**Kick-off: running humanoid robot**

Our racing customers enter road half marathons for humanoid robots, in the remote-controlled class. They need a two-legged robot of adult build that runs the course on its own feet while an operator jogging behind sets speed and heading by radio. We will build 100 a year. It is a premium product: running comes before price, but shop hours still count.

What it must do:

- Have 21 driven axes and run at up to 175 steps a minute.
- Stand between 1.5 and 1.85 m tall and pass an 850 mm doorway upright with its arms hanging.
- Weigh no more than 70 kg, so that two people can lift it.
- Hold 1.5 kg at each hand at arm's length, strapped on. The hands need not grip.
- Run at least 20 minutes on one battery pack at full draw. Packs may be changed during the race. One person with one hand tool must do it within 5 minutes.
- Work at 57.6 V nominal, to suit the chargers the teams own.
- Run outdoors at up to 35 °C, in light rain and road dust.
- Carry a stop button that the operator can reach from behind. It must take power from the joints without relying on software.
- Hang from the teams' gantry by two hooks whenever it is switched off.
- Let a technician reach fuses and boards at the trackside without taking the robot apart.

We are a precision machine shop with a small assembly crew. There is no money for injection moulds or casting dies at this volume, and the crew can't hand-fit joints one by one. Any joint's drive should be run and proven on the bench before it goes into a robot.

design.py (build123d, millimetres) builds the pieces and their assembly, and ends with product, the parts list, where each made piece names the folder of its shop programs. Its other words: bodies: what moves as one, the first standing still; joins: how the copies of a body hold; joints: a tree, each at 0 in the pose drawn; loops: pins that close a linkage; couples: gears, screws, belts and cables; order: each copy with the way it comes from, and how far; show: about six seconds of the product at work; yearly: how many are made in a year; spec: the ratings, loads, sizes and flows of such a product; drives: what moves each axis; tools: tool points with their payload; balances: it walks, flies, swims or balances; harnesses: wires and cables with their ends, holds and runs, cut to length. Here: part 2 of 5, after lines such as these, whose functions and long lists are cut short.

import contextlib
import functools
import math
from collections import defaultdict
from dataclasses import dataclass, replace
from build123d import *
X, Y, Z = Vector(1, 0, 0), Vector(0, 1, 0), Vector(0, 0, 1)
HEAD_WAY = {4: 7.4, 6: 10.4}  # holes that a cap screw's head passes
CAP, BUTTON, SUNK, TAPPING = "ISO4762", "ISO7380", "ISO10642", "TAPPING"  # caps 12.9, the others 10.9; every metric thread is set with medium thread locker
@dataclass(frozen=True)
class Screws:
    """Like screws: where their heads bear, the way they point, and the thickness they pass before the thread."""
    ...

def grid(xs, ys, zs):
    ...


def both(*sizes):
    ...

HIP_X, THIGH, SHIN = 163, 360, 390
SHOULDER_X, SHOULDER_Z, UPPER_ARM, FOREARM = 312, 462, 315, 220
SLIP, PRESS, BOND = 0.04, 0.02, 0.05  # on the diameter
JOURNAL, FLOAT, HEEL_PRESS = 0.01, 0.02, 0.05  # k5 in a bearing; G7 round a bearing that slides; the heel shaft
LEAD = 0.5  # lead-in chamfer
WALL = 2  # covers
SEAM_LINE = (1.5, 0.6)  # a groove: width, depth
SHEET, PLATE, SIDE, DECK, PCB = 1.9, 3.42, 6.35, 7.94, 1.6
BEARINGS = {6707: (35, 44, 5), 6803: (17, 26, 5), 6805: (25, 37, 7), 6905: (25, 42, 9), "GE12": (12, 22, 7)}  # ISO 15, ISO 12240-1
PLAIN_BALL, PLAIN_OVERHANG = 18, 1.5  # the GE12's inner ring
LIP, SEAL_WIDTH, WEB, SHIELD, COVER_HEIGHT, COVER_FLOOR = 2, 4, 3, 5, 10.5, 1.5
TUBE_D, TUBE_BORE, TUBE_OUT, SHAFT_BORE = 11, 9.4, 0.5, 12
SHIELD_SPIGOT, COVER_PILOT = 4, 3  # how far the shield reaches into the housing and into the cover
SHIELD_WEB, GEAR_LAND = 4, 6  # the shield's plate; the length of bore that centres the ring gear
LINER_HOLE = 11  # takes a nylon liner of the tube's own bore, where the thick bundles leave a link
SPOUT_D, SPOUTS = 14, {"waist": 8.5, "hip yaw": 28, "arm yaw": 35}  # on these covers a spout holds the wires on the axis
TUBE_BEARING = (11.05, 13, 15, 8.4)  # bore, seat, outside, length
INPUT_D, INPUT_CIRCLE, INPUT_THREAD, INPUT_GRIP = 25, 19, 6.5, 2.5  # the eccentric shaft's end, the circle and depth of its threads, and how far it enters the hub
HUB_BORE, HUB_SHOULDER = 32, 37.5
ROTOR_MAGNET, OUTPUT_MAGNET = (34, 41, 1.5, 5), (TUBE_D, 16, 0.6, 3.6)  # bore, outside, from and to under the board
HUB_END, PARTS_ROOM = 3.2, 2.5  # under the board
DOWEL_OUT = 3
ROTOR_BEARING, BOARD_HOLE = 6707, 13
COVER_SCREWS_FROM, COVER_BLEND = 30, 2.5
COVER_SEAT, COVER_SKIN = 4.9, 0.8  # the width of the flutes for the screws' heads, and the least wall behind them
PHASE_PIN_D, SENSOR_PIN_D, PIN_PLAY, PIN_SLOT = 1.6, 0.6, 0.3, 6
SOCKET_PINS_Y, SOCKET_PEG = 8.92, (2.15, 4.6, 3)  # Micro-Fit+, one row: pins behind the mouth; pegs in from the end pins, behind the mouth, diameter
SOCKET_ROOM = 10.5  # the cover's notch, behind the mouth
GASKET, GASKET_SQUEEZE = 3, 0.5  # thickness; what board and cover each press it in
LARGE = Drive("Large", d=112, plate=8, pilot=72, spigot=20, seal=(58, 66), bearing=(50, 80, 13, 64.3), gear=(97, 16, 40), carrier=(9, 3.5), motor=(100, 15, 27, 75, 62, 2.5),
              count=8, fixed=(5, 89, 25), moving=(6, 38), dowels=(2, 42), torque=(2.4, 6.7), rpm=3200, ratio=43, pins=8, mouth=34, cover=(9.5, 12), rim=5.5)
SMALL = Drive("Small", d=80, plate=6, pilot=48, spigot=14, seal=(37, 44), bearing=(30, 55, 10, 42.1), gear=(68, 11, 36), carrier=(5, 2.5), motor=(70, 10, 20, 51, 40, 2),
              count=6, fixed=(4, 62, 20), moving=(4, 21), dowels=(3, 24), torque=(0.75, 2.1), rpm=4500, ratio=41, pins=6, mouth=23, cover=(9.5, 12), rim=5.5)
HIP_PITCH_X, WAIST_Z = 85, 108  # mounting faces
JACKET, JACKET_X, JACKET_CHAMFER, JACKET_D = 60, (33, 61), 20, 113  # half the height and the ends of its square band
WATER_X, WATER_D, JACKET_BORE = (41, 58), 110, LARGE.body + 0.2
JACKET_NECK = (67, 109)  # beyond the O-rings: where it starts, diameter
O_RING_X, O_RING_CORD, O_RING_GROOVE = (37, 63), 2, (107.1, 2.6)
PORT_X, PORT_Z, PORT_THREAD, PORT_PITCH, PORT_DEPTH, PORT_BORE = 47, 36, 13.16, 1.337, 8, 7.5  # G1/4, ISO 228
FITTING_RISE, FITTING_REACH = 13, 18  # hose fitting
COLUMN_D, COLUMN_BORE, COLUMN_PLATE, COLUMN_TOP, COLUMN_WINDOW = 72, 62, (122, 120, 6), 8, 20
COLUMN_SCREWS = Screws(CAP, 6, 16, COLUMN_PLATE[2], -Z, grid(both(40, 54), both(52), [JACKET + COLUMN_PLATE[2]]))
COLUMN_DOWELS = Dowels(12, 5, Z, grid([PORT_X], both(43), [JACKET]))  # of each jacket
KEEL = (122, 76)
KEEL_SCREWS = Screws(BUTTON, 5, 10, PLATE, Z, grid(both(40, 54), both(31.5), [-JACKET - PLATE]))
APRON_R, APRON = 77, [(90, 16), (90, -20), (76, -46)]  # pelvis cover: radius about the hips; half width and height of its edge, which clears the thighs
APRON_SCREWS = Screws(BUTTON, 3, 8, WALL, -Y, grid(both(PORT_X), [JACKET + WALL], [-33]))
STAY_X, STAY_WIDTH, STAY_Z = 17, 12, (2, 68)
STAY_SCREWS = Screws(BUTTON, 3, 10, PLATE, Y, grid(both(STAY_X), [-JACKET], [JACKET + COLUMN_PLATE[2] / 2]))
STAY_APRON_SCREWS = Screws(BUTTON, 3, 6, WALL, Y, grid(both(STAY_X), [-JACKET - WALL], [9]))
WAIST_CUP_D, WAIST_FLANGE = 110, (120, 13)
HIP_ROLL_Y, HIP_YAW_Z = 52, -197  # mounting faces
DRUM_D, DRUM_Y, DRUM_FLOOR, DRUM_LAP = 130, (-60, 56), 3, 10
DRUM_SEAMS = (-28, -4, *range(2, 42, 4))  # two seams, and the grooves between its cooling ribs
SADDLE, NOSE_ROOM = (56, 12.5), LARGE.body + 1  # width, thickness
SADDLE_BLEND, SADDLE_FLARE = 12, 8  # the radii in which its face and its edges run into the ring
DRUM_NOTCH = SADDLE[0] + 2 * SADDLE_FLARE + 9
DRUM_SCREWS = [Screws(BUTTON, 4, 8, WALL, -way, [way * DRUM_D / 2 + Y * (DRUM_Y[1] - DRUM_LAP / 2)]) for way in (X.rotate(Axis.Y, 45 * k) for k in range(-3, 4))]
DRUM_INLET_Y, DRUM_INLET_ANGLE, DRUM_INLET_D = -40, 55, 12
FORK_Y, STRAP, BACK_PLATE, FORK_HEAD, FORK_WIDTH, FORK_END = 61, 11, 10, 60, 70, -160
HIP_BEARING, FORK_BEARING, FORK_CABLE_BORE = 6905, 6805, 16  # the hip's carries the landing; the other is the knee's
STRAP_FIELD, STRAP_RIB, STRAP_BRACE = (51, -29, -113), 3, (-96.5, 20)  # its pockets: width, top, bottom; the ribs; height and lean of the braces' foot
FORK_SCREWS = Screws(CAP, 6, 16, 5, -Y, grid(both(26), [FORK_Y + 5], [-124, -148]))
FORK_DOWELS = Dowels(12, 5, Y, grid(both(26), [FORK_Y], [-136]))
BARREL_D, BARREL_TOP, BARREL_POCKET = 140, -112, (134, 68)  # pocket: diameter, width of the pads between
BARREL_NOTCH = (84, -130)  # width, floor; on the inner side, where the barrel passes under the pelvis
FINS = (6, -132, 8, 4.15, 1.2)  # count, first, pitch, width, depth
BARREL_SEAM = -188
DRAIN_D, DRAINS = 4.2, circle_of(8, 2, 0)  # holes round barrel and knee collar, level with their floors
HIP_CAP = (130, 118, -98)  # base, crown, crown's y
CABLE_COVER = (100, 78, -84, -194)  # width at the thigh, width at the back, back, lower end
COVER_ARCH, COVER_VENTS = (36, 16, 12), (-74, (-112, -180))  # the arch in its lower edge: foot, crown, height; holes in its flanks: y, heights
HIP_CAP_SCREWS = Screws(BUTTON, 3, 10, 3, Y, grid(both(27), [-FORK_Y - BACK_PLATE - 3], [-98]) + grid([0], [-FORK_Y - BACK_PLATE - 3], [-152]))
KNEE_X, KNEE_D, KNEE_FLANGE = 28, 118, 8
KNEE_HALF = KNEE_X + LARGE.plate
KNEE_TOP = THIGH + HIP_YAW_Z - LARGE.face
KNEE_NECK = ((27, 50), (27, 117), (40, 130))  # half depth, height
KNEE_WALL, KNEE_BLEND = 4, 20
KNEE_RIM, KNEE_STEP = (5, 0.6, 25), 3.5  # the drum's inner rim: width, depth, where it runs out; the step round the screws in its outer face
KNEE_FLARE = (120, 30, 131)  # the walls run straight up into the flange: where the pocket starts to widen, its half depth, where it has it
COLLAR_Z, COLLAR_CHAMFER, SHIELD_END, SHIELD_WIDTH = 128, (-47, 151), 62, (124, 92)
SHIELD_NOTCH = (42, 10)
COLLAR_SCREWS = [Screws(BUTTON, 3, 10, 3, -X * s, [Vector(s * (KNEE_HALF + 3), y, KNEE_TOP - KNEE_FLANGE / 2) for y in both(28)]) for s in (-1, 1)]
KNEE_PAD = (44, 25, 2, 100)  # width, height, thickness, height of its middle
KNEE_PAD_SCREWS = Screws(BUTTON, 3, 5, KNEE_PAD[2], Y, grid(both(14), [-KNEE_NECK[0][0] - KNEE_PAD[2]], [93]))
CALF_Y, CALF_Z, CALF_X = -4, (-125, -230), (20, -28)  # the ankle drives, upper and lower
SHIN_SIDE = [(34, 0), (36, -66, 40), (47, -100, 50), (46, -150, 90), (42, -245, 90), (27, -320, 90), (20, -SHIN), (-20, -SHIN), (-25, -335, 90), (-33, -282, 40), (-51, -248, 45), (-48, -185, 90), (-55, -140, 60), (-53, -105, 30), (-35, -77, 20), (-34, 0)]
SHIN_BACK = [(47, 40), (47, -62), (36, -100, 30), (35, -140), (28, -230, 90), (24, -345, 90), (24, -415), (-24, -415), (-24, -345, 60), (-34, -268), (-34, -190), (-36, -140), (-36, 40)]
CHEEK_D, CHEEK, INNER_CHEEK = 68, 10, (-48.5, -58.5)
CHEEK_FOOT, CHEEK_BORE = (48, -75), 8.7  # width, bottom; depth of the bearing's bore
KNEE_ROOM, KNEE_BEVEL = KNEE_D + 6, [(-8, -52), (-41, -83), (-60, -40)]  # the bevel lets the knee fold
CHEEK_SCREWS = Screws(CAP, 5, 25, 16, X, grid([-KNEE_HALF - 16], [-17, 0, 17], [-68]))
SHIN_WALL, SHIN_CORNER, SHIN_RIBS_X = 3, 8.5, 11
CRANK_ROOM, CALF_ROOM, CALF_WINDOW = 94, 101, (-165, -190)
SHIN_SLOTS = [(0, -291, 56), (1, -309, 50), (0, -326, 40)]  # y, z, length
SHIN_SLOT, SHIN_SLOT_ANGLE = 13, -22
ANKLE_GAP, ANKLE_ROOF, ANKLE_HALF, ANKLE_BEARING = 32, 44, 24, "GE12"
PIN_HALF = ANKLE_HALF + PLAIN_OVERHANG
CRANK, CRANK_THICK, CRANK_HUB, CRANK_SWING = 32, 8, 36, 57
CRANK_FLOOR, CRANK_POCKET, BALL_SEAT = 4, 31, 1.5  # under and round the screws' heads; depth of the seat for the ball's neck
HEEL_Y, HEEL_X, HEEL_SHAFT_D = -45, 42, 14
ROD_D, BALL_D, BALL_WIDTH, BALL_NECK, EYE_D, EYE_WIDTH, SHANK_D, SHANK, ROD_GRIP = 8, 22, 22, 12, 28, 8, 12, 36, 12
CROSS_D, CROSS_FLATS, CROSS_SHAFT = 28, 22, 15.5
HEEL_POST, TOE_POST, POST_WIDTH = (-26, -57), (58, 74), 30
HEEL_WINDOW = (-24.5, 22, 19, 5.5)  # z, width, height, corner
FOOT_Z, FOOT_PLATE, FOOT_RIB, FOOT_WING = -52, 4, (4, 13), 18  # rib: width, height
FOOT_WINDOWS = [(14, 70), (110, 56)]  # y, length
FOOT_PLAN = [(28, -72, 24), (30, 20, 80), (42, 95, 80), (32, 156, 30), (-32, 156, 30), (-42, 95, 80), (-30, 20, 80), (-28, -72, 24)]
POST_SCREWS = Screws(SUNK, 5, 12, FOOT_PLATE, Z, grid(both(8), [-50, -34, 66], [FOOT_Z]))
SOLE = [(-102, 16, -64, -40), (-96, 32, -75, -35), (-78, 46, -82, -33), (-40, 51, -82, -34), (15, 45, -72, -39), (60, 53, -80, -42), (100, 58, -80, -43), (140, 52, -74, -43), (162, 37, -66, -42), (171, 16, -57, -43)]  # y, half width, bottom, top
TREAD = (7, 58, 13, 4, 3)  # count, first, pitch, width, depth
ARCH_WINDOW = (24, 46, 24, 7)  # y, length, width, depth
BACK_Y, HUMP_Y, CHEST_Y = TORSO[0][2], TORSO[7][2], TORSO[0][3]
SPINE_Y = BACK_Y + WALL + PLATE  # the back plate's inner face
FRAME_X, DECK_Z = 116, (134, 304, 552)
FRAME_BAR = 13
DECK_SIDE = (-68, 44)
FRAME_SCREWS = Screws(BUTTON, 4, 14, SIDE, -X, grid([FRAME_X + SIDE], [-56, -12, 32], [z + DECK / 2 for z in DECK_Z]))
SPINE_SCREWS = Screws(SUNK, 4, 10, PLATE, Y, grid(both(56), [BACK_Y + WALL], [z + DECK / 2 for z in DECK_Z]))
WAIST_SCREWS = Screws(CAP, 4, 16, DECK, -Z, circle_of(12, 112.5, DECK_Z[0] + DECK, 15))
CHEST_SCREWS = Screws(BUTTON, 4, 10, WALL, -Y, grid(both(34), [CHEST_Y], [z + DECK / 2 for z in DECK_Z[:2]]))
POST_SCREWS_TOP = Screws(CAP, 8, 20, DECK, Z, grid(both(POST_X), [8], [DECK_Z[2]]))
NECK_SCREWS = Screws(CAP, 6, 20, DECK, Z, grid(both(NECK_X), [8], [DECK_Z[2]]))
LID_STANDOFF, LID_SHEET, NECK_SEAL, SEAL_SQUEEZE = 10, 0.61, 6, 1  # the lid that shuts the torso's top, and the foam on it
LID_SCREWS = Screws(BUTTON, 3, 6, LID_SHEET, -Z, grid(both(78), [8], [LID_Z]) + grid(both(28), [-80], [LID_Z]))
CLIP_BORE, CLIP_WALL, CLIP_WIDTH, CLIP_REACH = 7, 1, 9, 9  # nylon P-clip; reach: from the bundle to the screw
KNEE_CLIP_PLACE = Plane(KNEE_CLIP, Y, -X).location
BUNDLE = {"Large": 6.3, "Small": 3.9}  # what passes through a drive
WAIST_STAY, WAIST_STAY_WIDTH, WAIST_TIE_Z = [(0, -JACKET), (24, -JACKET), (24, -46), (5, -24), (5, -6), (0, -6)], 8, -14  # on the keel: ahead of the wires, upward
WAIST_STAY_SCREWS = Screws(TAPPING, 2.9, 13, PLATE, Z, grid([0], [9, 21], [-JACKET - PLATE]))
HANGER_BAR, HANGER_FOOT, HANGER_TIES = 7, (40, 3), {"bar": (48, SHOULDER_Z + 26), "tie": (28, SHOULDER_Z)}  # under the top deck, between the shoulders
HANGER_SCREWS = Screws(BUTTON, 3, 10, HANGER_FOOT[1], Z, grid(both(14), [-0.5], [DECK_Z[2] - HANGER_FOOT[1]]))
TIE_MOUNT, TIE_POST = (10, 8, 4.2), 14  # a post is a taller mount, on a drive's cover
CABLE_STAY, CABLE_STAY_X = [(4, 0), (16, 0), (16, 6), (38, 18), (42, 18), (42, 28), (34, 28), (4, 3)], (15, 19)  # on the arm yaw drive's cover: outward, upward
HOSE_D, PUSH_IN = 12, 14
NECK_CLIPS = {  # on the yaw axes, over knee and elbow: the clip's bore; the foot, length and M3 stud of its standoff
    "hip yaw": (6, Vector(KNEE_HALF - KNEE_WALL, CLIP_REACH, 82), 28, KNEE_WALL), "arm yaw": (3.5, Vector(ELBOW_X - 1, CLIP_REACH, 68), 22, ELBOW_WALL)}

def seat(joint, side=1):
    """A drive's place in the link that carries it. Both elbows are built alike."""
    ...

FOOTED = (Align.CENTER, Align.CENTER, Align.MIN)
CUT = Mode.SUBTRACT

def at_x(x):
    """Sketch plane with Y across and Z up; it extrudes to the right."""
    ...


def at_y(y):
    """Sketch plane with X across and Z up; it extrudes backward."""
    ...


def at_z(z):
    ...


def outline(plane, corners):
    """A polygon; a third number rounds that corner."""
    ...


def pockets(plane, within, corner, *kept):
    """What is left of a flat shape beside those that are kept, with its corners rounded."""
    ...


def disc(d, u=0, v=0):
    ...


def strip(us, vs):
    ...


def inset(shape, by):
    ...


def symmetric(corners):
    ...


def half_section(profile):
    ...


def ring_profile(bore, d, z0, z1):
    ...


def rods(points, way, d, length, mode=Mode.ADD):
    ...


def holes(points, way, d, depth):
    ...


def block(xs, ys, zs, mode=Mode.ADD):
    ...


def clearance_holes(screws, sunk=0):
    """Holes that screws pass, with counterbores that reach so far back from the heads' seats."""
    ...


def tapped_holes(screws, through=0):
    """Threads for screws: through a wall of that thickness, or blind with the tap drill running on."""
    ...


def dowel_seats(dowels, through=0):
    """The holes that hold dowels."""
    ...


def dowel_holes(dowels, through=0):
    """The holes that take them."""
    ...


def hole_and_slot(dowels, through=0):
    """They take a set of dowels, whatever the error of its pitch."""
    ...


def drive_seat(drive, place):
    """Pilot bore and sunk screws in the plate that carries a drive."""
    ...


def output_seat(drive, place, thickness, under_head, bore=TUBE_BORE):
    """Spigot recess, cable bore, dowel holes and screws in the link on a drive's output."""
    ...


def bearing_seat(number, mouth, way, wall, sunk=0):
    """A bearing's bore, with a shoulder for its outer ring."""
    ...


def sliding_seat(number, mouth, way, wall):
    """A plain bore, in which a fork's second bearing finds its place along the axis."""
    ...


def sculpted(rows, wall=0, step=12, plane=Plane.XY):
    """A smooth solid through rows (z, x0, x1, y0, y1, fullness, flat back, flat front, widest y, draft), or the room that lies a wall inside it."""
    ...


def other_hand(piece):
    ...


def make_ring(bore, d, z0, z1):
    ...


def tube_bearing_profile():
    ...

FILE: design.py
def make_tube_bearing():
    """Centres the cable tube's rear end in the cover, and shuts the gap round it."""
    with BuildPart() as bearing:
        revolve(half_section(tube_bearing_profile()), Axis.Z)
    return bearing.part


def hub_profile(drive):
    """From the rear: the seats of encoder ring, bearing and rotor; in front, the recess that centres it on the eccentric shaft."""
    shaft, _, width = BEARINGS[ROTOR_BEARING]
    ring, seat_d = ROTOR_MAGNET[0] - BOND, drive.motor[4] - BOND
    end, step, shoulder, floor = drive.board_z + HUB_END, drive.board_z + ROTOR_MAGNET[3], drive.race_z + width, drive.web_z - INPUT_GRIP
    return [(ring, end, 0.2), (ring, step), (shaft + JOURNAL, drive.race_z), (shaft + JOURNAL, shoulder), (HUB_SHOULDER, shoulder), (HUB_SHOULDER, drive.skirt_z), (seat_d, drive.skirt_z, LEAD),
            (seat_d, drive.stack_z), (seat_d + 3, drive.stack_z), (seat_d + 3, drive.web_z), (INPUT_D, drive.web_z, 0.3), (INPUT_D, floor), (SHAFT_BORE, floor), (SHAFT_BORE, floor - WEB),
            (HUB_BORE, floor - WEB), (HUB_BORE, end)]


def make_rotor_hub(drive):
    skirt = drive.motor[4] - 4
    with BuildPart() as hub:
        revolve(half_section(hub_profile(drive)), Axis.Z)
        if skirt > HUB_SHOULDER:
            revolve(half_section(ring_profile(HUB_SHOULDER, skirt, drive.skirt_z, drive.web_z - WALL)), Axis.Z, mode=CUT)
        clearance_holes(drive.hub_screws)
    return hub.part


def shield_profile(drive):
    """Its spigot is a ring round the end windings. The rotor's rear bearing floats in its bore."""
    _, d, width = BEARINGS[ROTOR_BEARING]
    pilot, spigot, room = drive.motor[0] - SLIP, drive.motor[0], drive.motor[0] - 2 * drive.motor[5] + 2
    step, floor, tip, top = drive.board_z + COVER_PILOT, drive.board_z + SHIELD_WEB, drive.end_z + SHIELD_SPIGOT, drive.race_z + width
    return [(pilot, drive.board_z, 0.3), (pilot, step), (drive.d, step), (drive.d, drive.end_z), (spigot, drive.end_z), (spigot, tip, 0.3), (room, tip), (room, floor),
            (d + 4, floor), (d + 4, top), (d + FLOAT, top, LEAD), (d + FLOAT, drive.board_z)]


def make_bearing_shield(drive):
    with BuildPart() as shield:
        revolve(half_section(shield_profile(drive)), Axis.Z)
        clearance_holes(replace(drive.cover_screws, grip=drive.cover_screws.grip - 0.5))
        tapped_holes(drive.board_screws, SHIELD_WEB)
        extrude(pockets(at_z(drive.board_z), disc(drive.board_d - 14), 5, strip(both(drive.d), (drive.mouth - 1.5, drive.d))), PARTS_ROOM, Z, mode=CUT)  # the board shuts it all round
        with BuildSketch(at_z(drive.board_z)):  # clears the stator's pins and their pads
            SlotArc(Edge.make_three_point_arc(*(drive.motor_pins[k][0] for k in (3, 1, 4))), PIN_SLOT)
        extrude(amount=SHIELD_WEB, mode=CUT)
    return shield.part


def cover_profile(drive, bearing=None, spout=0):
    floor, bore, seat_d = drive.rear_z + COVER_FLOOR, TUBE_D + 0.6, TUBE_BEARING[1]
    ledge, rim = drive.rear_z + drive.cover[0], drive.board_z + COVER_PILOT
    narrowing = (drive.motor[0] - drive.cup_bore) / 2  # behind the shield's pilot, by a cone that leads over the board
    cone = [(drive.motor[0], drive.board_z), (drive.cup_bore, drive.board_z - narrowing)] if narrowing else []
    cup = [(drive.cup, drive.rear_z, 2 * LEAD), (drive.cup, ledge), (drive.d, ledge), (drive.d, rim), (drive.motor[0], rim), *cone, (drive.cup_bore, floor, COVER_BLEND), (seat_d, floor)]
    if spout:
        end, clear = drive.rear_z - spout, drive.rear_z - 2 * TUBE_OUT
        return [(SPOUT_D, end, LEAD), (SPOUT_D, drive.rear_z, COVER_BLEND), *cup, (seat_d, clear), (TUBE_BORE, clear), (TUBE_BORE, end)]
    if not bearing:
        return [*cup, (seat_d, drive.rear_z)]
    journal, _, width = BEARINGS[bearing]
    end = drive.rear_z - 2 - width
    return [(journal + JOURNAL, end, LEAD), (journal + JOURNAL, end + width), (journal + 2.6, end + width), (journal + 2.6, drive.rear_z), *cup,
            (seat_d, drive.rear_z - LEAD), (bore, drive.rear_z - LEAD), (bore, end)]


def make_drive_cover(drive, bearing=None, spout=0):
    """At knee and elbow it has a journal for the fork's second bearing, at waist and yaw joints a spout for the wires' grip."""
    with BuildPart() as cover:
        revolve(half_section(cover_profile(drive, bearing, spout)), Axis.Z)
        extrude(outline(at_z(drive.rear_z), symmetric([(drive.notch / 2, drive.mouth - SOCKET_ROOM, 3.5), (drive.notch / 2, drive.d)])), COVER_HEIGHT + COVER_PILOT, mode=CUT)
        with BuildSketch(at_z(drive.cover_screws.points[0].Z)):
            with PolarLocations(drive.d / 2 + 1.5, 3, COVER_SCREWS_FROM):
                SlotCenterToCenter(8, COVER_SEAT)
        extrude(amount=-drive.cover[0], mode=CUT)
        clearance_holes(drive.cover_screws)
    return cover.part


def make_socket_gasket(drive):
    """Stands on the board from wall to wall of the cover, and shuts the drive behind the sockets."""
    front, floor, board = drive.mouth - SOCKET_ROOM - 0.2, drive.rear_z + COVER_FLOOR, drive.board_z - PCB
    half = round(math.sqrt(drive.cup_bore ** 2 / 4 - (front - GASKET / 2) ** 2), 1)
    with BuildPart() as gasket:
        extrude(outline(at_y(front), symmetric([(half - COVER_BLEND - GASKET_SQUEEZE, floor - GASKET_SQUEEZE), (half, floor + COVER_BLEND), (half, board + GASKET_SQUEEZE)])), GASKET, -Y)
        with Locations(*drive.board_screws.points):  # on the small board it straddles their heads
            Box(4.5, 4.5, 2 * drive.board_screws.d, mode=CUT)
    return gasket.part


def board_place(drive):
    """The driver board lies on the shield with its parts toward the cover."""
    return Pos(0, 0, drive.board_z) * Rot(Y=180)


def make_driver_board(drive):
    into_board = board_place(drive).inverse()
    with BuildPart() as board:
        with BuildSketch():
            Circle(drive.board_d / 2)
            with Locations((0, drive.mouth)):
                Rectangle(drive.d, drive.d, align=(Align.CENTER, Align.MIN), mode=CUT)
            Circle(BOARD_HOLE / 2, mode=CUT)
        extrude(amount=PCB)
        clearance_holes(drive.board_screws.moved(into_board))
        for pin, d in drive.motor_pins:
            holes([pin], Z, d + PIN_PLAY, PCB)
        holes(grid(both(*(drive.socket_x + x for x in both(1.5 * (drive.pins - 1) - SOCKET_PEG[0]))), [drive.mouth - SOCKET_PEG[1]], [0]), Z, SOCKET_PEG[2], PCB)
    return board.part


def make_stator(drive):
    d, stack, length, gap, _, rim = drive.motor
    with BuildPart() as stator:
        revolve(half_section(ring_profile(gap, d, drive.stack_z - stack, drive.stack_z)), Axis.Z)
        revolve(half_section(ring_profile(gap + 2, d - 2 * rim, drive.winding_z - length, drive.winding_z)), Axis.Z)
        for pin, pin_d in drive.motor_pins:  # three phases and the winding's thermistor
            rods([pin + Z * (drive.winding_z - length)], -Z, pin_d, SHIELD + PCB + 2)
    return stator.part


def make_rotor(drive):
    return make_ring(drive.motor[4], drive.motor[3] - 1.2, drive.stack_z - drive.motor[1], drive.stack_z)


def make_roller_ring(drive, outer):
    bore, d, width, rollers = drive.bearing
    middle, ridge = drive.gear_z + width / 2, 0.27 * width
    track, back = (rollers + 0.5, d) if outer else (rollers - 0.1, bore)
    with BuildPart() as ring:
        revolve(half_section([(back, drive.gear_z, LEAD), (track, drive.gear_z), (track, middle - ridge), (track + 2 * ridge, middle), (track, middle + ridge), (track, -LIP), (back, -LIP, LEAD)]), Axis.Z)
    return ring.part


def make_ring_gear(drive):
    d, width, boss = drive.gear
    z, end, mouth = drive.gear_z - width, drive.web_z + 1, drive.bearing[3] + 3.7
    with BuildPart() as gear:
        revolve(half_section([(mouth, drive.gear_z), (d - SLIP, drive.gear_z, LEAD), (d - SLIP, z), (boss, z), (boss, end), (INPUT_D + 0.2, end), (INPUT_D + 0.2, z + 1), (mouth, z + 1)]), Axis.Z)
        for screws in (drive.fixed_screws, drive.ring_screws):
            tapped_holes(screws, width)
        dowel_holes(drive.ring_dowel)
    return gear.part


def make_planet_carrier(drive):
    """Its boss is centred in the output bearing and holds the threads, clear of the discs."""
    z, back, mouth, boss = drive.gear_z, drive.gear_z - drive.gear[1] + 1.2, drive.bearing[3] + 3.5, drive.bearing[0] - SLIP / 2
    with BuildPart() as carrier:
        revolve(half_section([(SHAFT_BORE, drive.boss_z), (boss, drive.boss_z, LEAD), (boss, z), (drive.seal[0], z), (drive.seal[0], z - 1), (mouth, z - 1), (mouth, back), (SHAFT_BORE, back)]), Axis.Z)
        for screws in (drive.moving_screws(0), drive.flange_screws):
            tapped_holes(screws, sum(drive.carrier))
        hole_and_slot(replace(drive.output_dowels, out=drive.output_dowels.length - DOWEL_OUT, way=-Z))
    return carrier.part


def make_eccentric_shaft(drive):
    d, end, discs = INPUT_D - SLIP / 2, drive.web_z - INPUT_GRIP, drive.gear_z - drive.gear[1] + 1
    with BuildPart() as shaft:
        revolve(half_section([(SHAFT_BORE, end), (d, end, LEAD), (d, discs), (SHAFT_BORE, discs)]), Axis.Z)
        tapped_holes(drive.hub_screws, INPUT_THREAD)
    return shaft.part


def make_output_seal(drive):
    (bore, d), top = drive.seal, drive.plate - 1
    with BuildPart() as seal:
        revolve(half_section([(d, top), (d, top - SEAL_WIDTH), (d - 2, top - SEAL_WIDTH), (d - 2, top - 1), (bore + 3, top - 1), (bore + 1.6, top - 3.4), (bore, top - 3), (bore + 1.4, top)]), Axis.Z)
    return seal.part


# ---------------------------------------------------------------- pelvis
def make_pelvis_jacket():
    """Carries a hip pitch drive, and leads the coolant round its housing."""
    (inner, band), outer, low = JACKET_X, HIP_PITCH_X + LARGE.plate, JACKET - JACKET_CHAMFER
    with BuildPart() as jacket:
        extrude(outline(at_x(inner), symmetric([(low, -JACKET), (JACKET, -low), (JACKET, JACKET, 3)])), band - inner)
        rods([X * band], X, JACKET_D, JACKET_NECK[0] - band)
        rods([X * band], X, JACKET_NECK[1], outer - band)
        holes([X * inner], X, JACKET_BORE, HIP_PITCH_X - inner)
        holes([X * WATER_X[0]], X, WATER_D, WATER_X[1] - WATER_X[0])
        holes([X * (x - O_RING_GROOVE[1] / 2) for x in O_RING_X], X, *O_RING_GROOVE)
        drive_seat(LARGE, seat("hip pitch"))
        for s in (-1, 1):
            port = [Vector(PORT_X, s * JACKET, PORT_Z)]
            holes(port, -Y * s, PORT_THREAD, PORT_DEPTH)
            holes(port, -Y * s, 11.8, PORT_DEPTH + 3)
            holes(port, -Y * s, PORT_BORE, 23)
        for screws in (COLUMN_SCREWS, KEEL_SCREWS, APRON_SCREWS, APRON_SCREWS.moved(Rot(Z=180))):
            tapped_holes(screws)
        dowel_seats(COLUMN_DOWELS)
    return jacket.part


def make_o_ring():
    with BuildPart() as ring:
        with BuildSketch(Plane.XZ):
            with Locations(((LARGE.body + O_RING_CORD) / 2, 0)):
                Circle(O_RING_CORD / 2)
        revolve(axis=Axis.Z)
    return ring.part


def make_hose_elbow():
    """G1/4 swivel elbow; the stud points to -z and the hose leaves toward +x."""
    with BuildPart() as elbow:
        revolve(half_section([(0, -6), (PORT_THREAD, -6), (PORT_THREAD, 0), (18, 0), (18, 22, 2), (0, 22)]), Axis.Z)
        rods([Z * FITTING_RISE], X, HOSE_D + 4, FITTING_REACH)
        holes([Z * -6], Z, PORT_BORE, 22)
        holes([Z * FITTING_RISE], X, PORT_BORE - 0.5, FITTING_REACH)
    return elbow.part


def make_waist_column():
    top, plate_top = WAIST_Z - LARGE.face, JACKET + COLUMN_PLATE[2]
    with BuildPart() as column:
        with BuildSketch(at_z(JACKET)):
            RectangleRounded(*COLUMN_PLATE[:2], 6)
            with Locations((0, -JACKET - 10 + PLATE)):  # the stays lie flush in the rear edge
                RectangleRounded(2 * STAY_X + STAY_WIDTH + 16, 20, 7, mode=CUT)
        extrude(amount=COLUMN_PLATE[2])
        rods([Z * plate_top], Z, COLUMN_D, top - plate_top)
        with BuildSketch(at_z(JACKET)):
            Circle(COLUMN_BORE / 2)
            with Locations((0, -COLUMN_BORE / 2)):
                SlotOverall(40, COLUMN_WINDOW, rotation=90)
        extrude(amount=top - COLUMN_TOP - JACKET, mode=CUT)
        output_seat(LARGE, seat("waist"), COLUMN_TOP, COLUMN_TOP, LINER_HOLE)
        clearance_holes(COLUMN_SCREWS)
        for turn in (0, 180):
            hole_and_slot(COLUMN_DOWELS.moved(Rot(Z=turn)), COLUMN_PLATE[2])
        tapped_holes(STAY_SCREWS)
    return column.part


def make_keel():
    with BuildPart() as keel:
        with BuildSketch(at_z(-JACKET - PLATE)):
            RectangleRounded(*KEEL, 6)
            with GridLocations(54, 0, 2, 1):
                RectangleRounded(44, 48, 10, mode=CUT)
        extrude(amount=PLATE)
        for screws in (KEEL_SCREWS, WAIST_STAY_SCREWS):
            clearance_holes(screws)
    return keel.part


def make_pelvis_stay():
    with BuildPart() as stay:
        with BuildSketch(at_y(PLATE - JACKET)):
            with Locations((STAY_X, sum(STAY_Z) / 2)):
                RectangleRounded(STAY_WIDTH, STAY_Z[1] - STAY_Z[0] + 4, 3)
        extrude(amount=PLATE)
        clearance_holes(STAY_SCREWS)
        tapped_holes(STAY_APRON_SCREWS, PLATE)
    return stay.part


def make_pelvis_cover():
    (half, top), end = APRON[0], APRON[-1][0]
    with BuildPart() as cover:
        for wall, mode in ((0, Mode.ADD), (WALL, CUT)):
            with BuildSketch(Plane.YZ):
                Circle(APRON_R - wall)
                add(strip(both(JACKET + WALL - wall), (-APRON_R - 1, top)), mode=Mode.INTERSECT)
            extrude(amount=half, both=True, mode=mode)
        with BuildSketch(at_x(-end), at_x(end - WALL)):  # end ribs
            Circle(APRON_R - WALL / 2)
            add(strip(both(JACKET), (-APRON_R, -JACKET)), mode=Mode.INTERSECT)
        extrude(amount=WALL, dir=X)
        extrude(outline(Plane.XZ, symmetric([*APRON, (end, -APRON_R - 1)])), APRON_R, both=True, mode=Mode.INTERSECT)
        for screws in (APRON_SCREWS, STAY_APRON_SCREWS):
            clearance_holes(screws)
    return cover.part


# ---------------------------------------------------------------- hip and thigh
ALONG_Y = Rot(X=-90)  # lays a turned piece's axis fore and aft
ALONG_X = Rot(Y=90)
SUNK_HEADS = 5  # what stays under the counterbores at a large drive's output


def lugged_disc(plane, d, end, width):
    with BuildSketch(plane) as sketch:
        Circle(d / 2)
        Rectangle(-end, width, align=(Align.MAX, Align.CENTER))
        fillet(sketch.vertices().filter_by(lambda v: end + 0.1 < v.X < 0), 10)
    return sketch.sketch


def make_hip_bracket():
    """Turns the corner from the pitch drive's output to the roll drive's mounting face."""
    inner, front, lap = HIP_PITCH_X + LARGE.face - HIP_X, HIP_ROLL_Y + LARGE.plate, DRUM_Y[1] - DRUM_LAP
    half, root = SADDLE[0] / 2, SADDLE[0] + 2 * SADDLE_FLARE
    with BuildPart() as bracket:
        with BuildSketch(at_x(inner)):
            Circle(half)
            add(strip((0, lap), both(half)))
            add(strip((lap - SADDLE_FLARE, DRUM_Y[1]), both(root / 2)))
            with Locations(*[(lap - SADDLE_FLARE, z) for z in both(root / 2)]):
                Circle(SADDLE_FLARE, mode=CUT)
        extrude(amount=SADDLE[1] + SADDLE_BLEND)
        extrude(outline(Plane.XY, [(inner + SADDLE[1], -root), (0, -root), (0, lap), (inner + SADDLE[1], lap, SADDLE_BLEND)]), root, both=True, mode=CUT)
        for d, y in ((DRUM_D - 0.4, DRUM_Y[1]), (DRUM_D - 2 * WALL - 2 * SLIP, lap)):
            extrude(lugged_disc(at_y(front), d, inner, root), front - y)
        holes([Y * HIP_ROLL_Y], -Y, NOSE_ROOM, HIP_ROLL_Y)
        drive_seat(LARGE, seat("hip roll"))
        output_seat(LARGE, Pos(-HIP_X, 0, 0) * seat("hip pitch"), SADDLE[1], SUNK_HEADS)
        for screws in DRUM_SCREWS:
            tapped_holes(screws)
    return bracket.part


def drum_profile():
    (rear, front), (journal, _, width) = DRUM_Y, BEARINGS[HIP_BEARING]
    end = -FORK_Y - BACK_PLATE
    return [(journal + JOURNAL, end, LEAD), (journal + JOURNAL, end + width), (journal + 3, end + width), (journal + 3, rear), (DRUM_D, rear, 2), (DRUM_D, front), (DRUM_D - 2 * WALL, front, LEAD),
            (DRUM_D - 2 * WALL, rear + DRUM_FLOOR, 2), (FORK_CABLE_BORE, rear + DRUM_FLOOR), (FORK_CABLE_BORE, end, 1)]


def drum_inlet(s):
    """The way out of the cable's hole in the drum's inner side. The drum serves both hips, so the lower hole drains it."""
    return (-X).rotate(Axis.Y, s * DRUM_INLET_ANGLE)


def make_hip_drum():
    with BuildPart() as drum:
        revolve(ALONG_Y * half_section(drum_profile()), Axis.Y)
        for y in DRUM_SEAMS:
            revolve(ALONG_Y * half_section(ring_profile(DRUM_D - 2 * SEAM_LINE[1], DRUM_D, y, y + SEAM_LINE[0])), Axis.Y, mode=CUT)
        with BuildSketch(at_x(-DRUM_D / 2)):
            with Locations((DRUM_Y[1], 0)):
                RectangleRounded(2 * DRUM_Y[1] + SADDLE[0] + 2, DRUM_NOTCH, SADDLE[0] / 2)
        extrude(amount=20, mode=CUT)
        for screws in DRUM_SCREWS:
            clearance_holes(screws)
        for s in (-1, 1):
            holes([Y * DRUM_INLET_Y + drum_inlet(s) * (DRUM_D / 2 - 5)], drum_inlet(s), DRUM_INLET_D, 6)
    return drum.part

def make_grommet(bore):
    with BuildPart() as grommet:
        revolve(half_section([(bore, -WALL - 2.2), (15, -WALL - 2.2, 1.2), (15, -WALL - 0.5), (DRUM_INLET_D, -WALL - 0.5), (DRUM_INLET_D, 0), (16, 0), (16, 2, 1), (bore, 2)]), Axis.Z)
    return grommet.part


def clip_screw(bore):
    return Screws(BUTTON, 3, 5, 2 * CLIP_WALL, -Z, [Vector(CLIP_REACH, 0, CLIP_WALL - bore / 2)])


def make_cable_clip(bore):
    """The bundle runs along y through the origin."""
    r = bore / 2 + CLIP_WALL
    with BuildPart() as clip:
        with BuildSketch(Plane.XZ):
            Circle(r)
            with Locations((0, -r)):
                Rectangle(CLIP_REACH + 4.5, 2 * CLIP_WALL, align=Align.MIN)
            Circle(bore / 2, mode=CUT)
        extrude(amount=CLIP_WIDTH / 2, both=True)
        clearance_holes(clip_screw(bore))
    return clip.part


def make_tie_mount(height):
    """The bundle runs along y on its bridge."""
    length, width, low = TIE_MOUNT
    with BuildPart() as mount:
        Box(length, width, height, align=FOOTED)
        block(both(length), both(width / 2 - 1.5), (height - low + 1, height - 1.2), CUT)
    return mount.part


def make_cable_stay():
    """Reaches out over the plugs; the cable from the shoulder is tied to the bar at its tip."""
    (heel, _), (toe, _), _, _, (tip, low), (_, high) = CABLE_STAY[:6]
    half = (CABLE_STAY_X[1] - CABLE_STAY_X[0]) / 2
    with BuildPart() as stay:
        extrude(outline(Plane.YZ, CABLE_STAY), half, both=True)
        block(both(7), (heel, toe), (0, WALL))
        block(both(half), (tip - 5, tip - 3), (low + 3, high - 3), CUT)
    return stay.part


def make_waist_cable_stay():
    """Stands between the hip pitch drives. The wires come straight down the waist's axis, and are tied to its tip."""
    with BuildPart() as stay:
        extrude(Pos(0, BUNDLE["Large"] / 2, 0) * outline(Plane.YZ, WAIST_STAY), WAIST_STAY_WIDTH / 2, both=True)
        holes([p + Z * PLATE for p in WAIST_STAY_SCREWS.points], Z, 2.3, WAIST_STAY_SCREWS.length)
    return stay.part


def make_cable_hanger():
    """The wires of each arm are tied to its upper bar, turn, and leave its lower bar straight along the shoulders' axis."""
    front, half, (foot, thickness) = -BUNDLE["Small"] / 2, HANGER_BAR / 2, HANGER_FOOT
    depth = (front - HANGER_BAR, front)
    with BuildPart() as hanger:
        block(both(foot / 2), (depth[0], 5), (DECK_Z[2] - thickness, DECK_Z[2]))
        extrude(outline(at_y(front), symmetric([(half, SHOULDER_Z), (HANGER_BAR, DECK_Z[2])])), HANGER_BAR, -Y)
        for x, z in HANGER_TIES.values():
            block(both(x + HANGER_BAR), depth, (z - half, z + half))
        clearance_holes(HANGER_SCREWS)
    return hanger.part


def fork_outline(y):
    with BuildSketch(at_y(y)) as sketch:
        add(outline(Plane.XY, symmetric([(FORK_WIDTH / 2, FORK_END, 8), (FORK_WIDTH / 2, BARREL_TOP + 10, 30), (FORK_HEAD / 2, -70, 30), (FORK_HEAD / 2, 0)])))
        Circle(FORK_HEAD / 2)
    return sketch.sketch


def make_thigh_strap():
    (width, top, bottom), (foot, lean), rib = STRAP_FIELD, STRAP_BRACE, both(STRAP_RIB / 2)
    ribs = [Pos(0, foot) * Rot(Z=angle) * strip(rib, (0, -foot)) for angle in both(lean, 90)]
    with BuildPart() as strap:
        extrude(fork_outline(FORK_Y + STRAP), STRAP)
        extrude(pockets(at_y(FORK_Y + STRAP), strip(both(width / 2), (bottom, top)), 3.5, *ribs), STRAP - 3, -Y, mode=CUT)
        with BuildSketch(at_y(FORK_Y + STRAP)):
            with Locations((0, -136)):
                RectangleRounded(34, 40, 7)
        extrude(amount=STRAP - 3, mode=CUT)
        output_seat(LARGE, seat("hip roll"), STRAP, SUNK_HEADS)
        clearance_holes(FORK_SCREWS, STRAP)
        hole_and_slot(FORK_DOWELS)
    return strap.part


def make_thigh_back_plate():
    with BuildPart() as plate:
        extrude(fork_outline(-FORK_Y), BACK_PLATE)
        with BuildSketch(at_y(-FORK_Y)):  # the cable's way back into the thigh
            with Locations((0, -86)):
                RectangleRounded(38, 112, 12)
        extrude(amount=BACK_PLATE, mode=CUT)
        sliding_seat(HIP_BEARING, Y * (-FORK_Y - BACK_PLATE), Y, BACK_PLATE)
        clearance_holes(FORK_SCREWS.moved(Rot(Z=180)), BACK_PLATE)
        tapped_holes(HIP_CAP_SCREWS, BACK_PLATE)
    return plate.part


def make_hip_cap():
    """Closes the roll bearing, and covers the cable down the back of the thigh."""
    base, crown, crown_y = HIP_CAP
    wide, narrow, back, end = CABLE_COVER
    with BuildPart() as cap:
        for wall, mode in ((0, Mode.ADD), (WALL, CUT)):
            revolve(ALONG_Y * half_section([(0, -FORK_Y - 1), (base - 2 * wall, -FORK_Y - 1), (base - 2 * wall, back - 2 + wall / 2), (crown - 2 * wall, crown_y + wall, 2), (0, crown_y + wall)]), Axis.Y, mode=mode)
            extrude(outline(at_z(end + wall), symmetric([(narrow / 2 - wall / 2, back + wall, 4), (wide / 2 - wall, -FORK_Y - 1)])), -end - wall, mode=mode)
        holes([Z * (end - 1)], Z, BARREL_D + 1, BARREL_TOP - end + 2)
        block(both(wide), (back, back + SEAM_LINE[1]), (BARREL_TOP, BARREL_TOP + SEAM_LINE[0]), CUT)
        extrude(outline(at_y(back), symmetric([(COVER_ARCH[0] / 2, end), (COVER_ARCH[1] / 2, end + COVER_ARCH[2], 6)])), 3 * WALL, Y, mode=CUT)
        holes(grid([-wide], COVER_VENTS[:1], COVER_VENTS[1]), X, DRAIN_D, 2 * wide)
        rods([p + Y * HIP_CAP_SCREWS.grip for p in HIP_CAP_SCREWS.points], -Y, 11, -back - FORK_Y - BACK_PLATE - 1)
        clearance_holes(HIP_CAP_SCREWS, 15)
    return cap.part


def barrel_profile():
    count, first, pitch, width, depth = FINS
    bottom = HIP_YAW_Z - LARGE.plate
    grooves = [(BARREL_SEAM, *SEAM_LINE), *((first - k * pitch, width, depth) for k in reversed(range(count)))]
    fins = [corner for z, wide, deep in grooves for corner in ((BARREL_D, z - wide), (BARREL_D - 2 * deep, z - wide), (BARREL_D - 2 * deep, z), (BARREL_D, z))]
    return [(BARREL_D, bottom, 1), *fins, (BARREL_D, BARREL_TOP, LEAD), (LARGE.room, BARREL_TOP, LEAD), (LARGE.room, HIP_YAW_Z), (LARGE.pilot, HIP_YAW_Z, LEAD), (LARGE.pilot, bottom)]


def make_thigh_barrel():
    (inside, pads), bottom = BARREL_POCKET, HIP_YAW_Z - LARGE.plate
    wall = (BARREL_D - inside) / 2
    with BuildPart() as barrel:
        revolve(half_section(barrel_profile()), Axis.Z)
        extrude(pockets(at_z(BARREL_TOP), disc(inside), 10, strip(both(pads / 2), both(inside))), HIP_YAW_Z - BARREL_TOP, Z, mode=CUT)
        holes([Z * HIP_YAW_Z], Z, inside, FORK_END - wall - HIP_YAW_Z)
        revolve(half_section(ring_profile(LARGE.nose + 4, inside, bottom, HIP_YAW_Z - 4)), Axis.Z, mode=CUT)
        for s in (-1, 1):
            block(both(BARREL_D / 2), (s * FORK_Y, s * BARREL_D), (FORK_END, BARREL_TOP), CUT)
            tapped_holes(FORK_SCREWS.moved(Rot(Z=90 - 90 * s)), 16)
            dowel_seats(FORK_DOWELS.moved(Rot(Z=90 - 90 * s)))
        block((-BARREL_D, -LARGE.nose / 2), both(BARREL_NOTCH[0] / 2), (BARREL_NOTCH[1], BARREL_TOP), CUT)
        drive_seat(LARGE, seat("hip yaw"))
        for way in DRAINS:
            holes([way * (inside / 2 - 1) + Z * (HIP_YAW_Z + DRAIN_D / 2 + 0.5)], way, DRAIN_D, wall + 2)
    return barrel.part


# ---------------------------------------------------------------- knee and shin
def make_knee_housing():
    """The yaw drive twists its neck: 85 MPa at rated torque, 236 at peak."""
    low, high, head = KNEE_NECK
    yaw, roof, inside = Pos(0, 0, THIGH) * seat("hip yaw"), KNEE_TOP - KNEE_FLANGE, low[0] - KNEE_WALL
    window = [(inside, KNEE_FLARE[0], 10), (*KNEE_FLARE[1:], 6.5), (KNEE_FLARE[1], roof, 6.5)]
    with BuildPart() as housing:
        with BuildSketch(at_x(-KNEE_HALF)) as side:
            add(outline(Plane.XY, symmetric([low, (*high, 10), (*head, 10), (head[0], KNEE_TOP)])))
            Circle(KNEE_D / 2)
            fillet(side.vertices().filter_by(lambda v: low[1] < v.Y < KNEE_D / 2), KNEE_BLEND)
        extrude(amount=2 * KNEE_HALF)
        holes([X * KNEE_X], -X, LARGE.room, KNEE_HALF + KNEE_X)
        extrude(outline(at_x(-KNEE_HALF), symmetric([(inside, 0), *window])), KNEE_HALF + KNEE_X, mode=CUT)
        extrude(outline(at_x(KNEE_X), symmetric([(inside - 1, KNEE_D / 2 + 1, 10), (inside - 1, roof - 1, 10)])), LARGE.plate - KNEE_WALL, mode=CUT)
        for x, depth, r in ((-KNEE_HALF, KNEE_RIM[0], KNEE_D / 2 - KNEE_RIM[1]), (KNEE_HALF, -KNEE_STEP, LARGE.nose / 2 + 3)):
            with BuildSketch(at_x(x)):
                Circle(KNEE_D / 2 + 1)
                Circle(r, mode=CUT)
                for s, edge in ((1, Align.MIN), (-1, Align.MAX)):
                    Rectangle(r, KNEE_D, s * KNEE_RIM[2], (edge, Align.MIN), CUT)
            extrude(amount=depth, mode=CUT)
        drive_seat(LARGE, seat("knee"))
        output_seat(LARGE, yaw, KNEE_FLANGE, KNEE_FLANGE, LINER_HOLE)
        holes([Vector(p.X, p.Y, -KNEE_D / 2) for p in LARGE.moving_screws(0).moved(yaw).points], Z, HEAD_WAY[6], 12)  # the flange's screws ride in on the driver through these
        for screws in COLLAR_SCREWS:
            tapped_holes(screws)
        for turn in (0, 180):
            tapped_holes(KNEE_PAD_SCREWS.moved(Rot(Z=turn)), KNEE_WALL)
        holes([NECK_CLIPS["hip yaw"][1]], X, 3, KNEE_WALL)
    return housing.part


def make_knee_collar():
    """Carries the barrel's round down over the knee housing, with a shield in front and a chamfer for the calf."""
    top, r, head = KNEE_TOP + 0.5, BARREL_D / 2, KNEE_NECK[-1][0]
    with BuildPart() as hollow:
        rods([Z * COLLAR_Z], Z, BARREL_D - 2 * WALL, top - COLLAR_Z)
        extrude(outline(at_x(-r), [(r, COLLAR_Z + WALL), (r, top), (-r, top), (-r, COLLAR_CHAMFER[1] + WALL), (COLLAR_CHAMFER[0] + 1, COLLAR_Z + WALL)]), 2 * r, X, mode=Mode.INTERSECT)
    with BuildPart() as collar:
        rods([Z * SHIELD_END], Z, BARREL_D, top - SHIELD_END)
        holes([Z * SHIELD_END], Z, BARREL_D - 2 * WALL, COLLAR_Z - SHIELD_END)
        edge = [math.sqrt(r * r - w * w / 4) for w in SHIELD_WIDTH]
        extrude(outline(at_x(-r), [(edge[1], SHIELD_END), (edge[0], COLLAR_Z), (COLLAR_CHAMFER[0], COLLAR_Z), (-r - 1, COLLAR_CHAMFER[1]), (-r - 1, SHIELD_END)]), 2 * r, mode=CUT)
        add(hollow.part, mode=CUT)
        block(both(SHIELD_NOTCH[0] / 2), (0, r), (SHIELD_END, SHIELD_END + SHIELD_NOTCH[1]), CUT)
        for way in DRAINS:
            if way.Y * r > COLLAR_CHAMFER[0]:
                holes([way * (r - WALL - 1) + Z * (COLLAR_Z + WALL + DRAIN_D / 2 + 0.5)], way, DRAIN_D, WALL + 2)
        for screws in COLLAR_SCREWS:
            for p in screws.points:
                block((p.X + screws.way.X * screws.grip, -screws.way.X * (r - 9)), (p.Y - 5, p.Y + 5), (top - 9, top))
                block((p.X, -screws.way.X * (r - 5.5)), (p.Y - math.copysign(5, p.Y), p.Y - math.copysign(2, p.Y)), (top - 9, top))
            clearance_holes(screws, r)
        block(both(KNEE_HALF + 0.3), both(head + 0.3), (COLLAR_Z - 1, COLLAR_Z + WALL + 1), CUT)
        revolve(half_section(ring_profile(BARREL_D - 2 * SEAM_LINE[1], BARREL_D + 1, COLLAR_Z, COLLAR_Z + SEAM_LINE[0])), Axis.Z, mode=CUT)
    return collar.part


def make_knee_pad():
    with BuildPart() as pad:
        with BuildSketch(at_y(-KNEE_NECK[0][0])):
            with Locations((0, KNEE_PAD[3])):
                RectangleRounded(*KNEE_PAD[:2], 3)
        extrude(amount=KNEE_PAD[2])
        clearance_holes(KNEE_PAD_SCREWS)
    return pad.part


@functools.cache
def shin_pockets():
    """In the side view: the upper drive's room, the crank's, the lower drive's, and the recess over the ribs."""
    inside, wide = inset(outline(Plane.XY, SHIN_SIDE), SHIN_WALL), both(KNEE_D)
    (upper, lower), (top, bottom), end = CALF_Z, CALF_WINDOW, ANKLE_ROOF + 5 - SHIN
    above = lambda d: strip(wide, (upper, 1)) - disc(d, CALF_Y, upper)
    return (pockets(Plane.YZ, inside, SHIN_CORNER, above(CALF_ROOM), strip(wide, (-SHIN, bottom))),
            pockets(Plane.YZ, inside, SHIN_CORNER, above(CRANK_ROOM), strip(wide, (-SHIN, bottom))),
            pockets(Plane.YZ, inside, SHIN_CORNER, strip(wide, (top, 1)), strip(wide, (-SHIN, lower)) - disc(SMALL.room + 22, CALF_Y, lower + 10)),
            pockets(Plane.YZ, inside, 5, strip(wide, (lower, 1)), disc(SMALL.room + 22 + 2 * SHIN_WALL, CALF_Y, lower + 10), strip(wide, (-SHIN, end))))


@functools.cache
def make_right_shin():
    """Two thin flanges, joined by the drives' plates and by slanting ribs."""
    cheek = KNEE_X + LARGE.face
    upper_room, crank_room, lower_room, recess = shin_pockets()
    with BuildPart() as shin:
        with BuildSketch(at_x(-KNEE_HALF)):
            add(outline(Plane.XY, SHIN_SIDE))
            Circle(CHEEK_D / 2)
            with Locations((0, -SHIN)):
                Circle(SHIN_SIDE[6][0])
        extrude(amount=KNEE_HALF + cheek + CHEEK)
        extrude(outline(Plane.XZ, SHIN_BACK), KNEE_D, both=True, mode=Mode.INTERSECT)
        holes([X * cheek], -X, KNEE_ROOM, 2 * cheek)
        extrude(outline(at_x(cheek), KNEE_BEVEL), 2 * cheek, -X, mode=CUT)
        for room, floor, way in ((upper_room, CALF_X[0], -X), (crank_room, CALF_X[0] + SMALL.plate, X), (lower_room, CALF_X[1], X), (recess, SHIN_RIBS_X, X), (recess, -SHIN_RIBS_X, -X)):
            extrude(Pos(floor, 0, 0) * room, 2 * cheek, way, mode=CUT)
        for level in ("upper", "lower"):
            drive_seat(SMALL, seat(f"{level} ankle drive"))
        with BuildSketch(Plane.YZ):
            for y, z, length in SHIN_SLOTS:
                with Locations((y, z)):
                    SlotOverall(length, SHIN_SLOT, rotation=SHIN_SLOT_ANGLE)
        extrude(amount=cheek, both=True, mode=CUT)
        extrude(outline(Plane.XZ, symmetric([(ANKLE_GAP / 2, -SHIN - 30), (ANKLE_GAP / 2, ANKLE_ROOF - SHIN, 10)])), KNEE_D, both=True, mode=CUT)
        for s in (-1, 1):
            bearing_seat(ANKLE_BEARING, Vector(s * ANKLE_HALF, 0, -SHIN), -X * s, ANKLE_HALF)
        output_seat(LARGE, seat("knee"), CHEEK, SUNK_HEADS + 2)
        tapped_holes(CHEEK_SCREWS)
    return shin.part


def make_left_shin():
    return other_hand(make_right_shin())


def make_knee_cheek():
    (near, far), (width, bottom) = INNER_CHEEK, CHEEK_FOOT
    with BuildPart() as cheek:
        with BuildSketch(at_x(far)):
            add(outline(Plane.XY, symmetric([(width / 2, bottom, 6), (width / 2, 0)])))
            Circle(width / 2)
        extrude(amount=-KNEE_HALF - far)
        holes([X * near], X, KNEE_ROOM, -near)
        sliding_seat(FORK_BEARING, X * near, -X, CHEEK_BORE)
        clearance_holes(CHEEK_SCREWS, 10)
        tapped_holes(clip_screw(CLIP_BORE).moved(KNEE_CLIP_PLACE))
    return cheek.part


CRANK_SCREW = Screws(CAP, 8, 30, BALL_WIDTH, -Z, [Vector(0, CRANK, SMALL.face + CRANK_THICK + BALL_WIDTH)])


def make_ankle_crank():
    """Steel. The ball's neck stands in a fitted seat, which takes the rod's force; its screw only clamps."""
    with BuildPart() as crank:
        with BuildSketch(at_z(SMALL.face)):
            Circle(CRANK_HUB / 2)
            with Locations((0, CRANK)):
                Circle(8)
            lean = math.degrees(math.asin((CRANK_HUB / 2 - 8) / CRANK))
            flank = [X.rotate(Axis.Z, lean) * CRANK_HUB / 2, X.rotate(Axis.Z, lean) * 8 + Y * CRANK]
            Polygon(*symmetric([(p.X, p.Y) for p in flank]), align=None)
        extrude(amount=CRANK_THICK + BALL_SEAT)
        holes([Z * (SMALL.face + CRANK_FLOOR)], Z, CRANK_POCKET, CRANK_THICK)
        holes([Vector(0, CRANK, SMALL.face + CRANK_THICK)], Z, BALL_NECK, BALL_SEAT)
        output_seat(SMALL, Location(), CRANK_FLOOR, CRANK_FLOOR)
        hole_and_slot(SMALL.output_dowels, CRANK_FLOOR)
        tapped_holes(CRANK_SCREW, CRANK_THICK)
    return crank.part


def rod_profile(length):
    start, end = SHANK - ROD_GRIP, length - SHANK + ROD_GRIP
    return [(0, start), (ROD_D, start, 1), (ROD_D, end, 1), (0, end)]


def make_ankle_rod(length):
    with BuildPart() as rod:
        revolve(half_section(rod_profile(length)), Axis.Z)
    return rod.part


def make_rod_eye():
    """The pin lies along x and the shank points to +z."""
    with BuildPart() as eye:
        rods([X * -EYE_WIDTH / 2], X, EYE_D, EYE_WIDTH)
        revolve(half_section([(0, EYE_D / 2 - 2), (EYE_WIDTH - 0.5, EYE_D / 2 - 2), (SHANK_D, EYE_D / 2 + 4), (SHANK_D, SHANK), (0, SHANK)]), Axis.Z)
        Sphere(BALL_D / 2 + 0.05, rotation=(0, 90, 0), mode=CUT)
        holes([Z * SHANK], -Z, ROD_D, ROD_GRIP + 3)
    return eye.part


def make_rod_ball():
    with BuildPart() as ball:
        Sphere(BALL_D / 2)
        Cylinder((BALL_NECK - SLIP / 2) / 2, BALL_WIDTH)
        Cylinder(CRANK_SCREW.d / 2 + 0.05, BALL_WIDTH, mode=CUT)
    return ball.part


# ---------------------------------------------------------------- ankle and foot
HEEL_SCREWS = [Screws(CAP, 8, 30, BALL_WIDTH, -X * s, [Vector(s * (HEEL_X + BALL_WIDTH / 2), HEEL_Y, 0)]) for s in (-1, 1)]
PIN_SCREW = Screws(BUTTON, 5, 10, 1.2, X, [X * (-PIN_HALF - 1.2)])


def cross_profile():
    journal, width = BEARINGS[ANKLE_BEARING][0] + JOURNAL, BEARINGS[ANKLE_BEARING][2] + 2 * PLAIN_OVERHANG
    rear, front = HEEL_POST[0] + PLAIN_OVERHANG, TOE_POST[0] - PLAIN_OVERHANG
    return [(0, rear - width), (journal, rear - width, LEAD), (journal, rear), (CROSS_SHAFT, rear), (CROSS_SHAFT, -17), (CROSS_D, -11), (CROSS_D, 11), (CROSS_SHAFT, 17),
            (CROSS_SHAFT, front), (journal, front), (journal, front + width, LEAD), (0, front + width)]


def make_ankle_cross():
    with BuildPart() as cross:
        revolve(ALONG_Y * half_section(cross_profile()), Axis.Y)
        for s in (-1, 1):
            block((s * CROSS_FLATS / 2, s * CROSS_D), both(CROSS_D), both(CROSS_D), CUT)
        holes([X * -CROSS_D], X, BEARINGS[ANKLE_BEARING][0], 2 * CROSS_D)
    return cross.part


def pin_profile():
    d = BEARINGS[ANKLE_BEARING][0] - 0.01
    return [(0, -PIN_HALF + 0.4), (d, -PIN_HALF + 0.4, LEAD), (d, PIN_HALF), (CROSS_SHAFT, PIN_HALF), (CROSS_SHAFT, PIN_HALF + 2.5, LEAD), (0, PIN_HALF + 2.5)]


def make_ankle_pin():
    with BuildPart() as pin:
        revolve(ALONG_X * half_section(pin_profile()), Axis.X)
        tapped_holes(PIN_SCREW)
    return pin.part


def spacer_profile():
    return ring_profile(BEARINGS[ANKLE_BEARING][0] + 0.1, CROSS_SHAFT, CROSS_FLATS / 2, ANKLE_HALF - BEARINGS[ANKLE_BEARING][2] - PLAIN_OVERHANG)


def make_ankle_spacer():
    with BuildPart() as spacer:
        revolve(half_section(spacer_profile()), Axis.Z)
    return spacer.part


def heel_shaft_profile():
    end = HEEL_X - BALL_WIDTH / 2
    return [(0, -end), (HEEL_SHAFT_D + HEEL_PRESS, -end, 0.3), (HEEL_SHAFT_D + HEEL_PRESS, end, 0.3), (0, end)]


def make_heel_shaft():
    with BuildPart() as shaft:
        revolve(ALONG_X * half_section(heel_shaft_profile()), Axis.X)
        for screws in HEEL_SCREWS:
            tapped_holes(screws.moved(Pos(0, -HEEL_Y, 0)))
    return shaft.part


def make_foot_post(span):
    """Carries one end of the ankle cross. The one at the heel also holds the rods' shaft."""
    with BuildPart() as post:
        with BuildSketch(at_y(max(span))):
            Circle(POST_WIDTH / 2)
            Rectangle(POST_WIDTH, -FOOT_Z - FOOT_PLATE, align=(Align.CENTER, Align.MAX))
        extrude(amount=abs(span[1] - span[0]))
        bearing_seat(ANKLE_BEARING, Y * span[0], Y * math.copysign(1, span[0]), BEARINGS[ANKLE_BEARING][2] + PLAIN_OVERHANG + 0.5)
        if span == HEEL_POST:
            holes([Vector(-POST_WIDTH / 2, HEEL_Y, 0)], X, HEEL_SHAFT_D, POST_WIDTH)
            with BuildSketch(at_y(span[0])):
                with Locations((0, HEEL_WINDOW[0])):
                    RectangleRounded(*HEEL_WINDOW[1:])
            extrude(amount=span[0] - span[1], mode=CUT)
        tapped_holes(POST_SCREWS)
    return post.part


def make_foot():
    middle, toe = (POST_WIDTH + FOOT_RIB[0] + 0.1) / 2, sum(TOE_POST) / 2
    with BuildPart() as foot:
        extrude(outline(at_z(FOOT_Z), FOOT_PLAN), FOOT_PLATE)
        with BuildSketch(at_z(FOOT_Z + FOOT_PLATE)) as ribs:  # two ribs, between which the posts are located, and their wings at the toe post
            with Locations(*[(x, 40) for x in both(middle)]):
                SlotOverall(200, FOOT_RIB[0], rotation=90)
            with Locations(*[(x, toe) for x in both(middle + FOOT_WING / 2)]):
                SlotOverall(FOOT_WING, FOOT_RIB[0])
            fillet(ribs.vertices().filter_by(lambda v: abs(v.Y - toe) < FOOT_RIB[0] and abs(v.X) < middle + FOOT_RIB[0]), 8.5)
        extrude(amount=FOOT_RIB[1])
        with BuildSketch(at_z(FOOT_Z)):
            for y, length in FOOT_WINDOWS:
                with Locations((0, y)):
                    SlotOverall(length, POST_WIDTH - 4, rotation=90)
        extrude(amount=FOOT_PLATE, mode=CUT)
        clearance_holes(POST_SCREWS)
    return foot.part


def make_sole():
    count, first, pitch, width, depth = TREAD
    with BuildPart() as sole:
        add(sculpted([(-y, -w, w, bottom, top, 0.92) for y, w, bottom, top in reversed(SOLE)], plane=Plane.XZ))
        extrude(outline(at_z(FOOT_Z), FOOT_PLAN), 30, mode=CUT)
        with Locations(*[(0, first + k * pitch, SOLE[3][2]) for k in range(count)]):
            Box(120, width, 2 * depth + 3, mode=CUT)
        with BuildSketch(at_z(SOLE[4][2] + ARCH_WINDOW[3])):
            with Locations((0, ARCH_WINDOW[0])):
                SlotOverall(*ARCH_WINDOW[1:3], rotation=90)
        extrude(amount=-20, mode=CUT)
    return sole.part


# ---------------------------------------------------------------- torso frame
def on_both_sides(screws):
    return screws, replace(screws, way=-screws.way, points=[Vector(-p.X, p.Y, p.Z) for p in screws.points])


def waist_cup_profile():
    bottom, top, bore = WAIST_Z - LARGE.plate, DECK_Z[0], LARGE.body + 0.4
    return [(WAIST_CUP_D, bottom, 1), (WAIST_CUP_D, top - WAIST_FLANGE[1]), (WAIST_FLANGE[0], top - WAIST_FLANGE[1], LEAD), (WAIST_FLANGE[0], top, LEAD),
            (bore, top, LEAD), (bore, WAIST_Z), (LARGE.pilot, WAIST_Z, LEAD), (LARGE.pilot, bottom)]


def make_waist_cup():
    with BuildPart() as cup:
        revolve(half_section(waist_cup_profile()), Axis.Z)
        drive_seat(LARGE, seat("waist"))
        tapped_holes(WAIST_SCREWS)
    return cup.part


MAIN_BOARD, MAIN_BOARD_AT, MAIN_STANDOFF = (150, 110), Vector(0, 5, DECK_Z[1] + DECK + 8), 8
MAIN_FUSES, BOARD_POST_AT = grid([-47.6], [14, 21.5], [0]), Vector(10, -37, DECK_Z[1] + DECK)
BUS_SOCKETS = {"left leg": (-52, 8), "left arm": (-26, 6), "trunk": (0, 8), "right arm": (26, 6), "right leg": (52, 8)}  # x, pins
MAIN_BOARD_SCREWS = Screws(BUTTON, 3, 6, PCB, -Z, [MAIN_BOARD_AT + p for p in grid(both(70), both(50), [PCB])])


def make_deck(level):
    """The base, middle and top plates of the torso's frame."""
    (rear, front), wide = DECK_SIDE, both(2 * FRAME_X)
    nose = [(FRAME_X, front), (46, CHEST_Y - WALL)] if level < 2 else [(FRAME_X, front)]
    plan = outline(Plane.XY, symmetric([(76, SPINE_Y), (FRAME_X, rear), *nose]))
    bars = ([disc(WAIST_FLANGE[0] + 8), strip(both(8), wide), *(Rot(Z=a) * strip(wide, both(9)) for a in both(20))],
            [*(strip((x - 6, x + 6), wide) for x in both(MAIN_BOARD[0] / 2 - 5)), strip(both(MAIN_BOARD[0] / 2), [BOARD_POST_AT.Y + y for y in both(4.5)])],
            [strip(wide, (-6, FRAME_X)), *(strip([p.X + x for x in both(5)], (SPINE_Y, p.Y + 5)) for p in LID_SCREWS.points[2:])])[level]
    with BuildPart() as deck:
        extrude(Pos(0, 0, DECK_Z[level]) * plan, DECK, Z)
        extrude(pockets(at_z(DECK_Z[level]), inset(plan, FRAME_BAR), 5, *bars), DECK, Z, mode=CUT)
        if level == 0:
            holes([Z * DECK_Z[0]], Z, LARGE.body + 0.6, DECK)
        if level == 2:
            with BuildSketch(at_z(DECK_Z[2])):
                with Locations((0, 18)):
                    RectangleRounded(68, 26, 8)
                with Locations(*[(x, 26.5) for x in both(65)]):
                    RectangleRounded(44, 15, 6)
            extrude(amount=DECK, mode=CUT)
            for screws in (HANGER_SCREWS, replace(LID_SCREWS, grip=LID_SHEET + LID_STANDOFF)):
                tapped_holes(screws, DECK)
        for screws in (*on_both_sides(FRAME_SCREWS), SPINE_SCREWS, CHEST_SCREWS):
            tapped_holes(screws)
        for screws in (WAIST_SCREWS, POST_SCREWS_TOP, NECK_SCREWS):
            clearance_holes(screws)
        tapped_holes(replace(MAIN_BOARD_SCREWS, grip=PCB + MAIN_STANDOFF), DECK)
    return deck.part
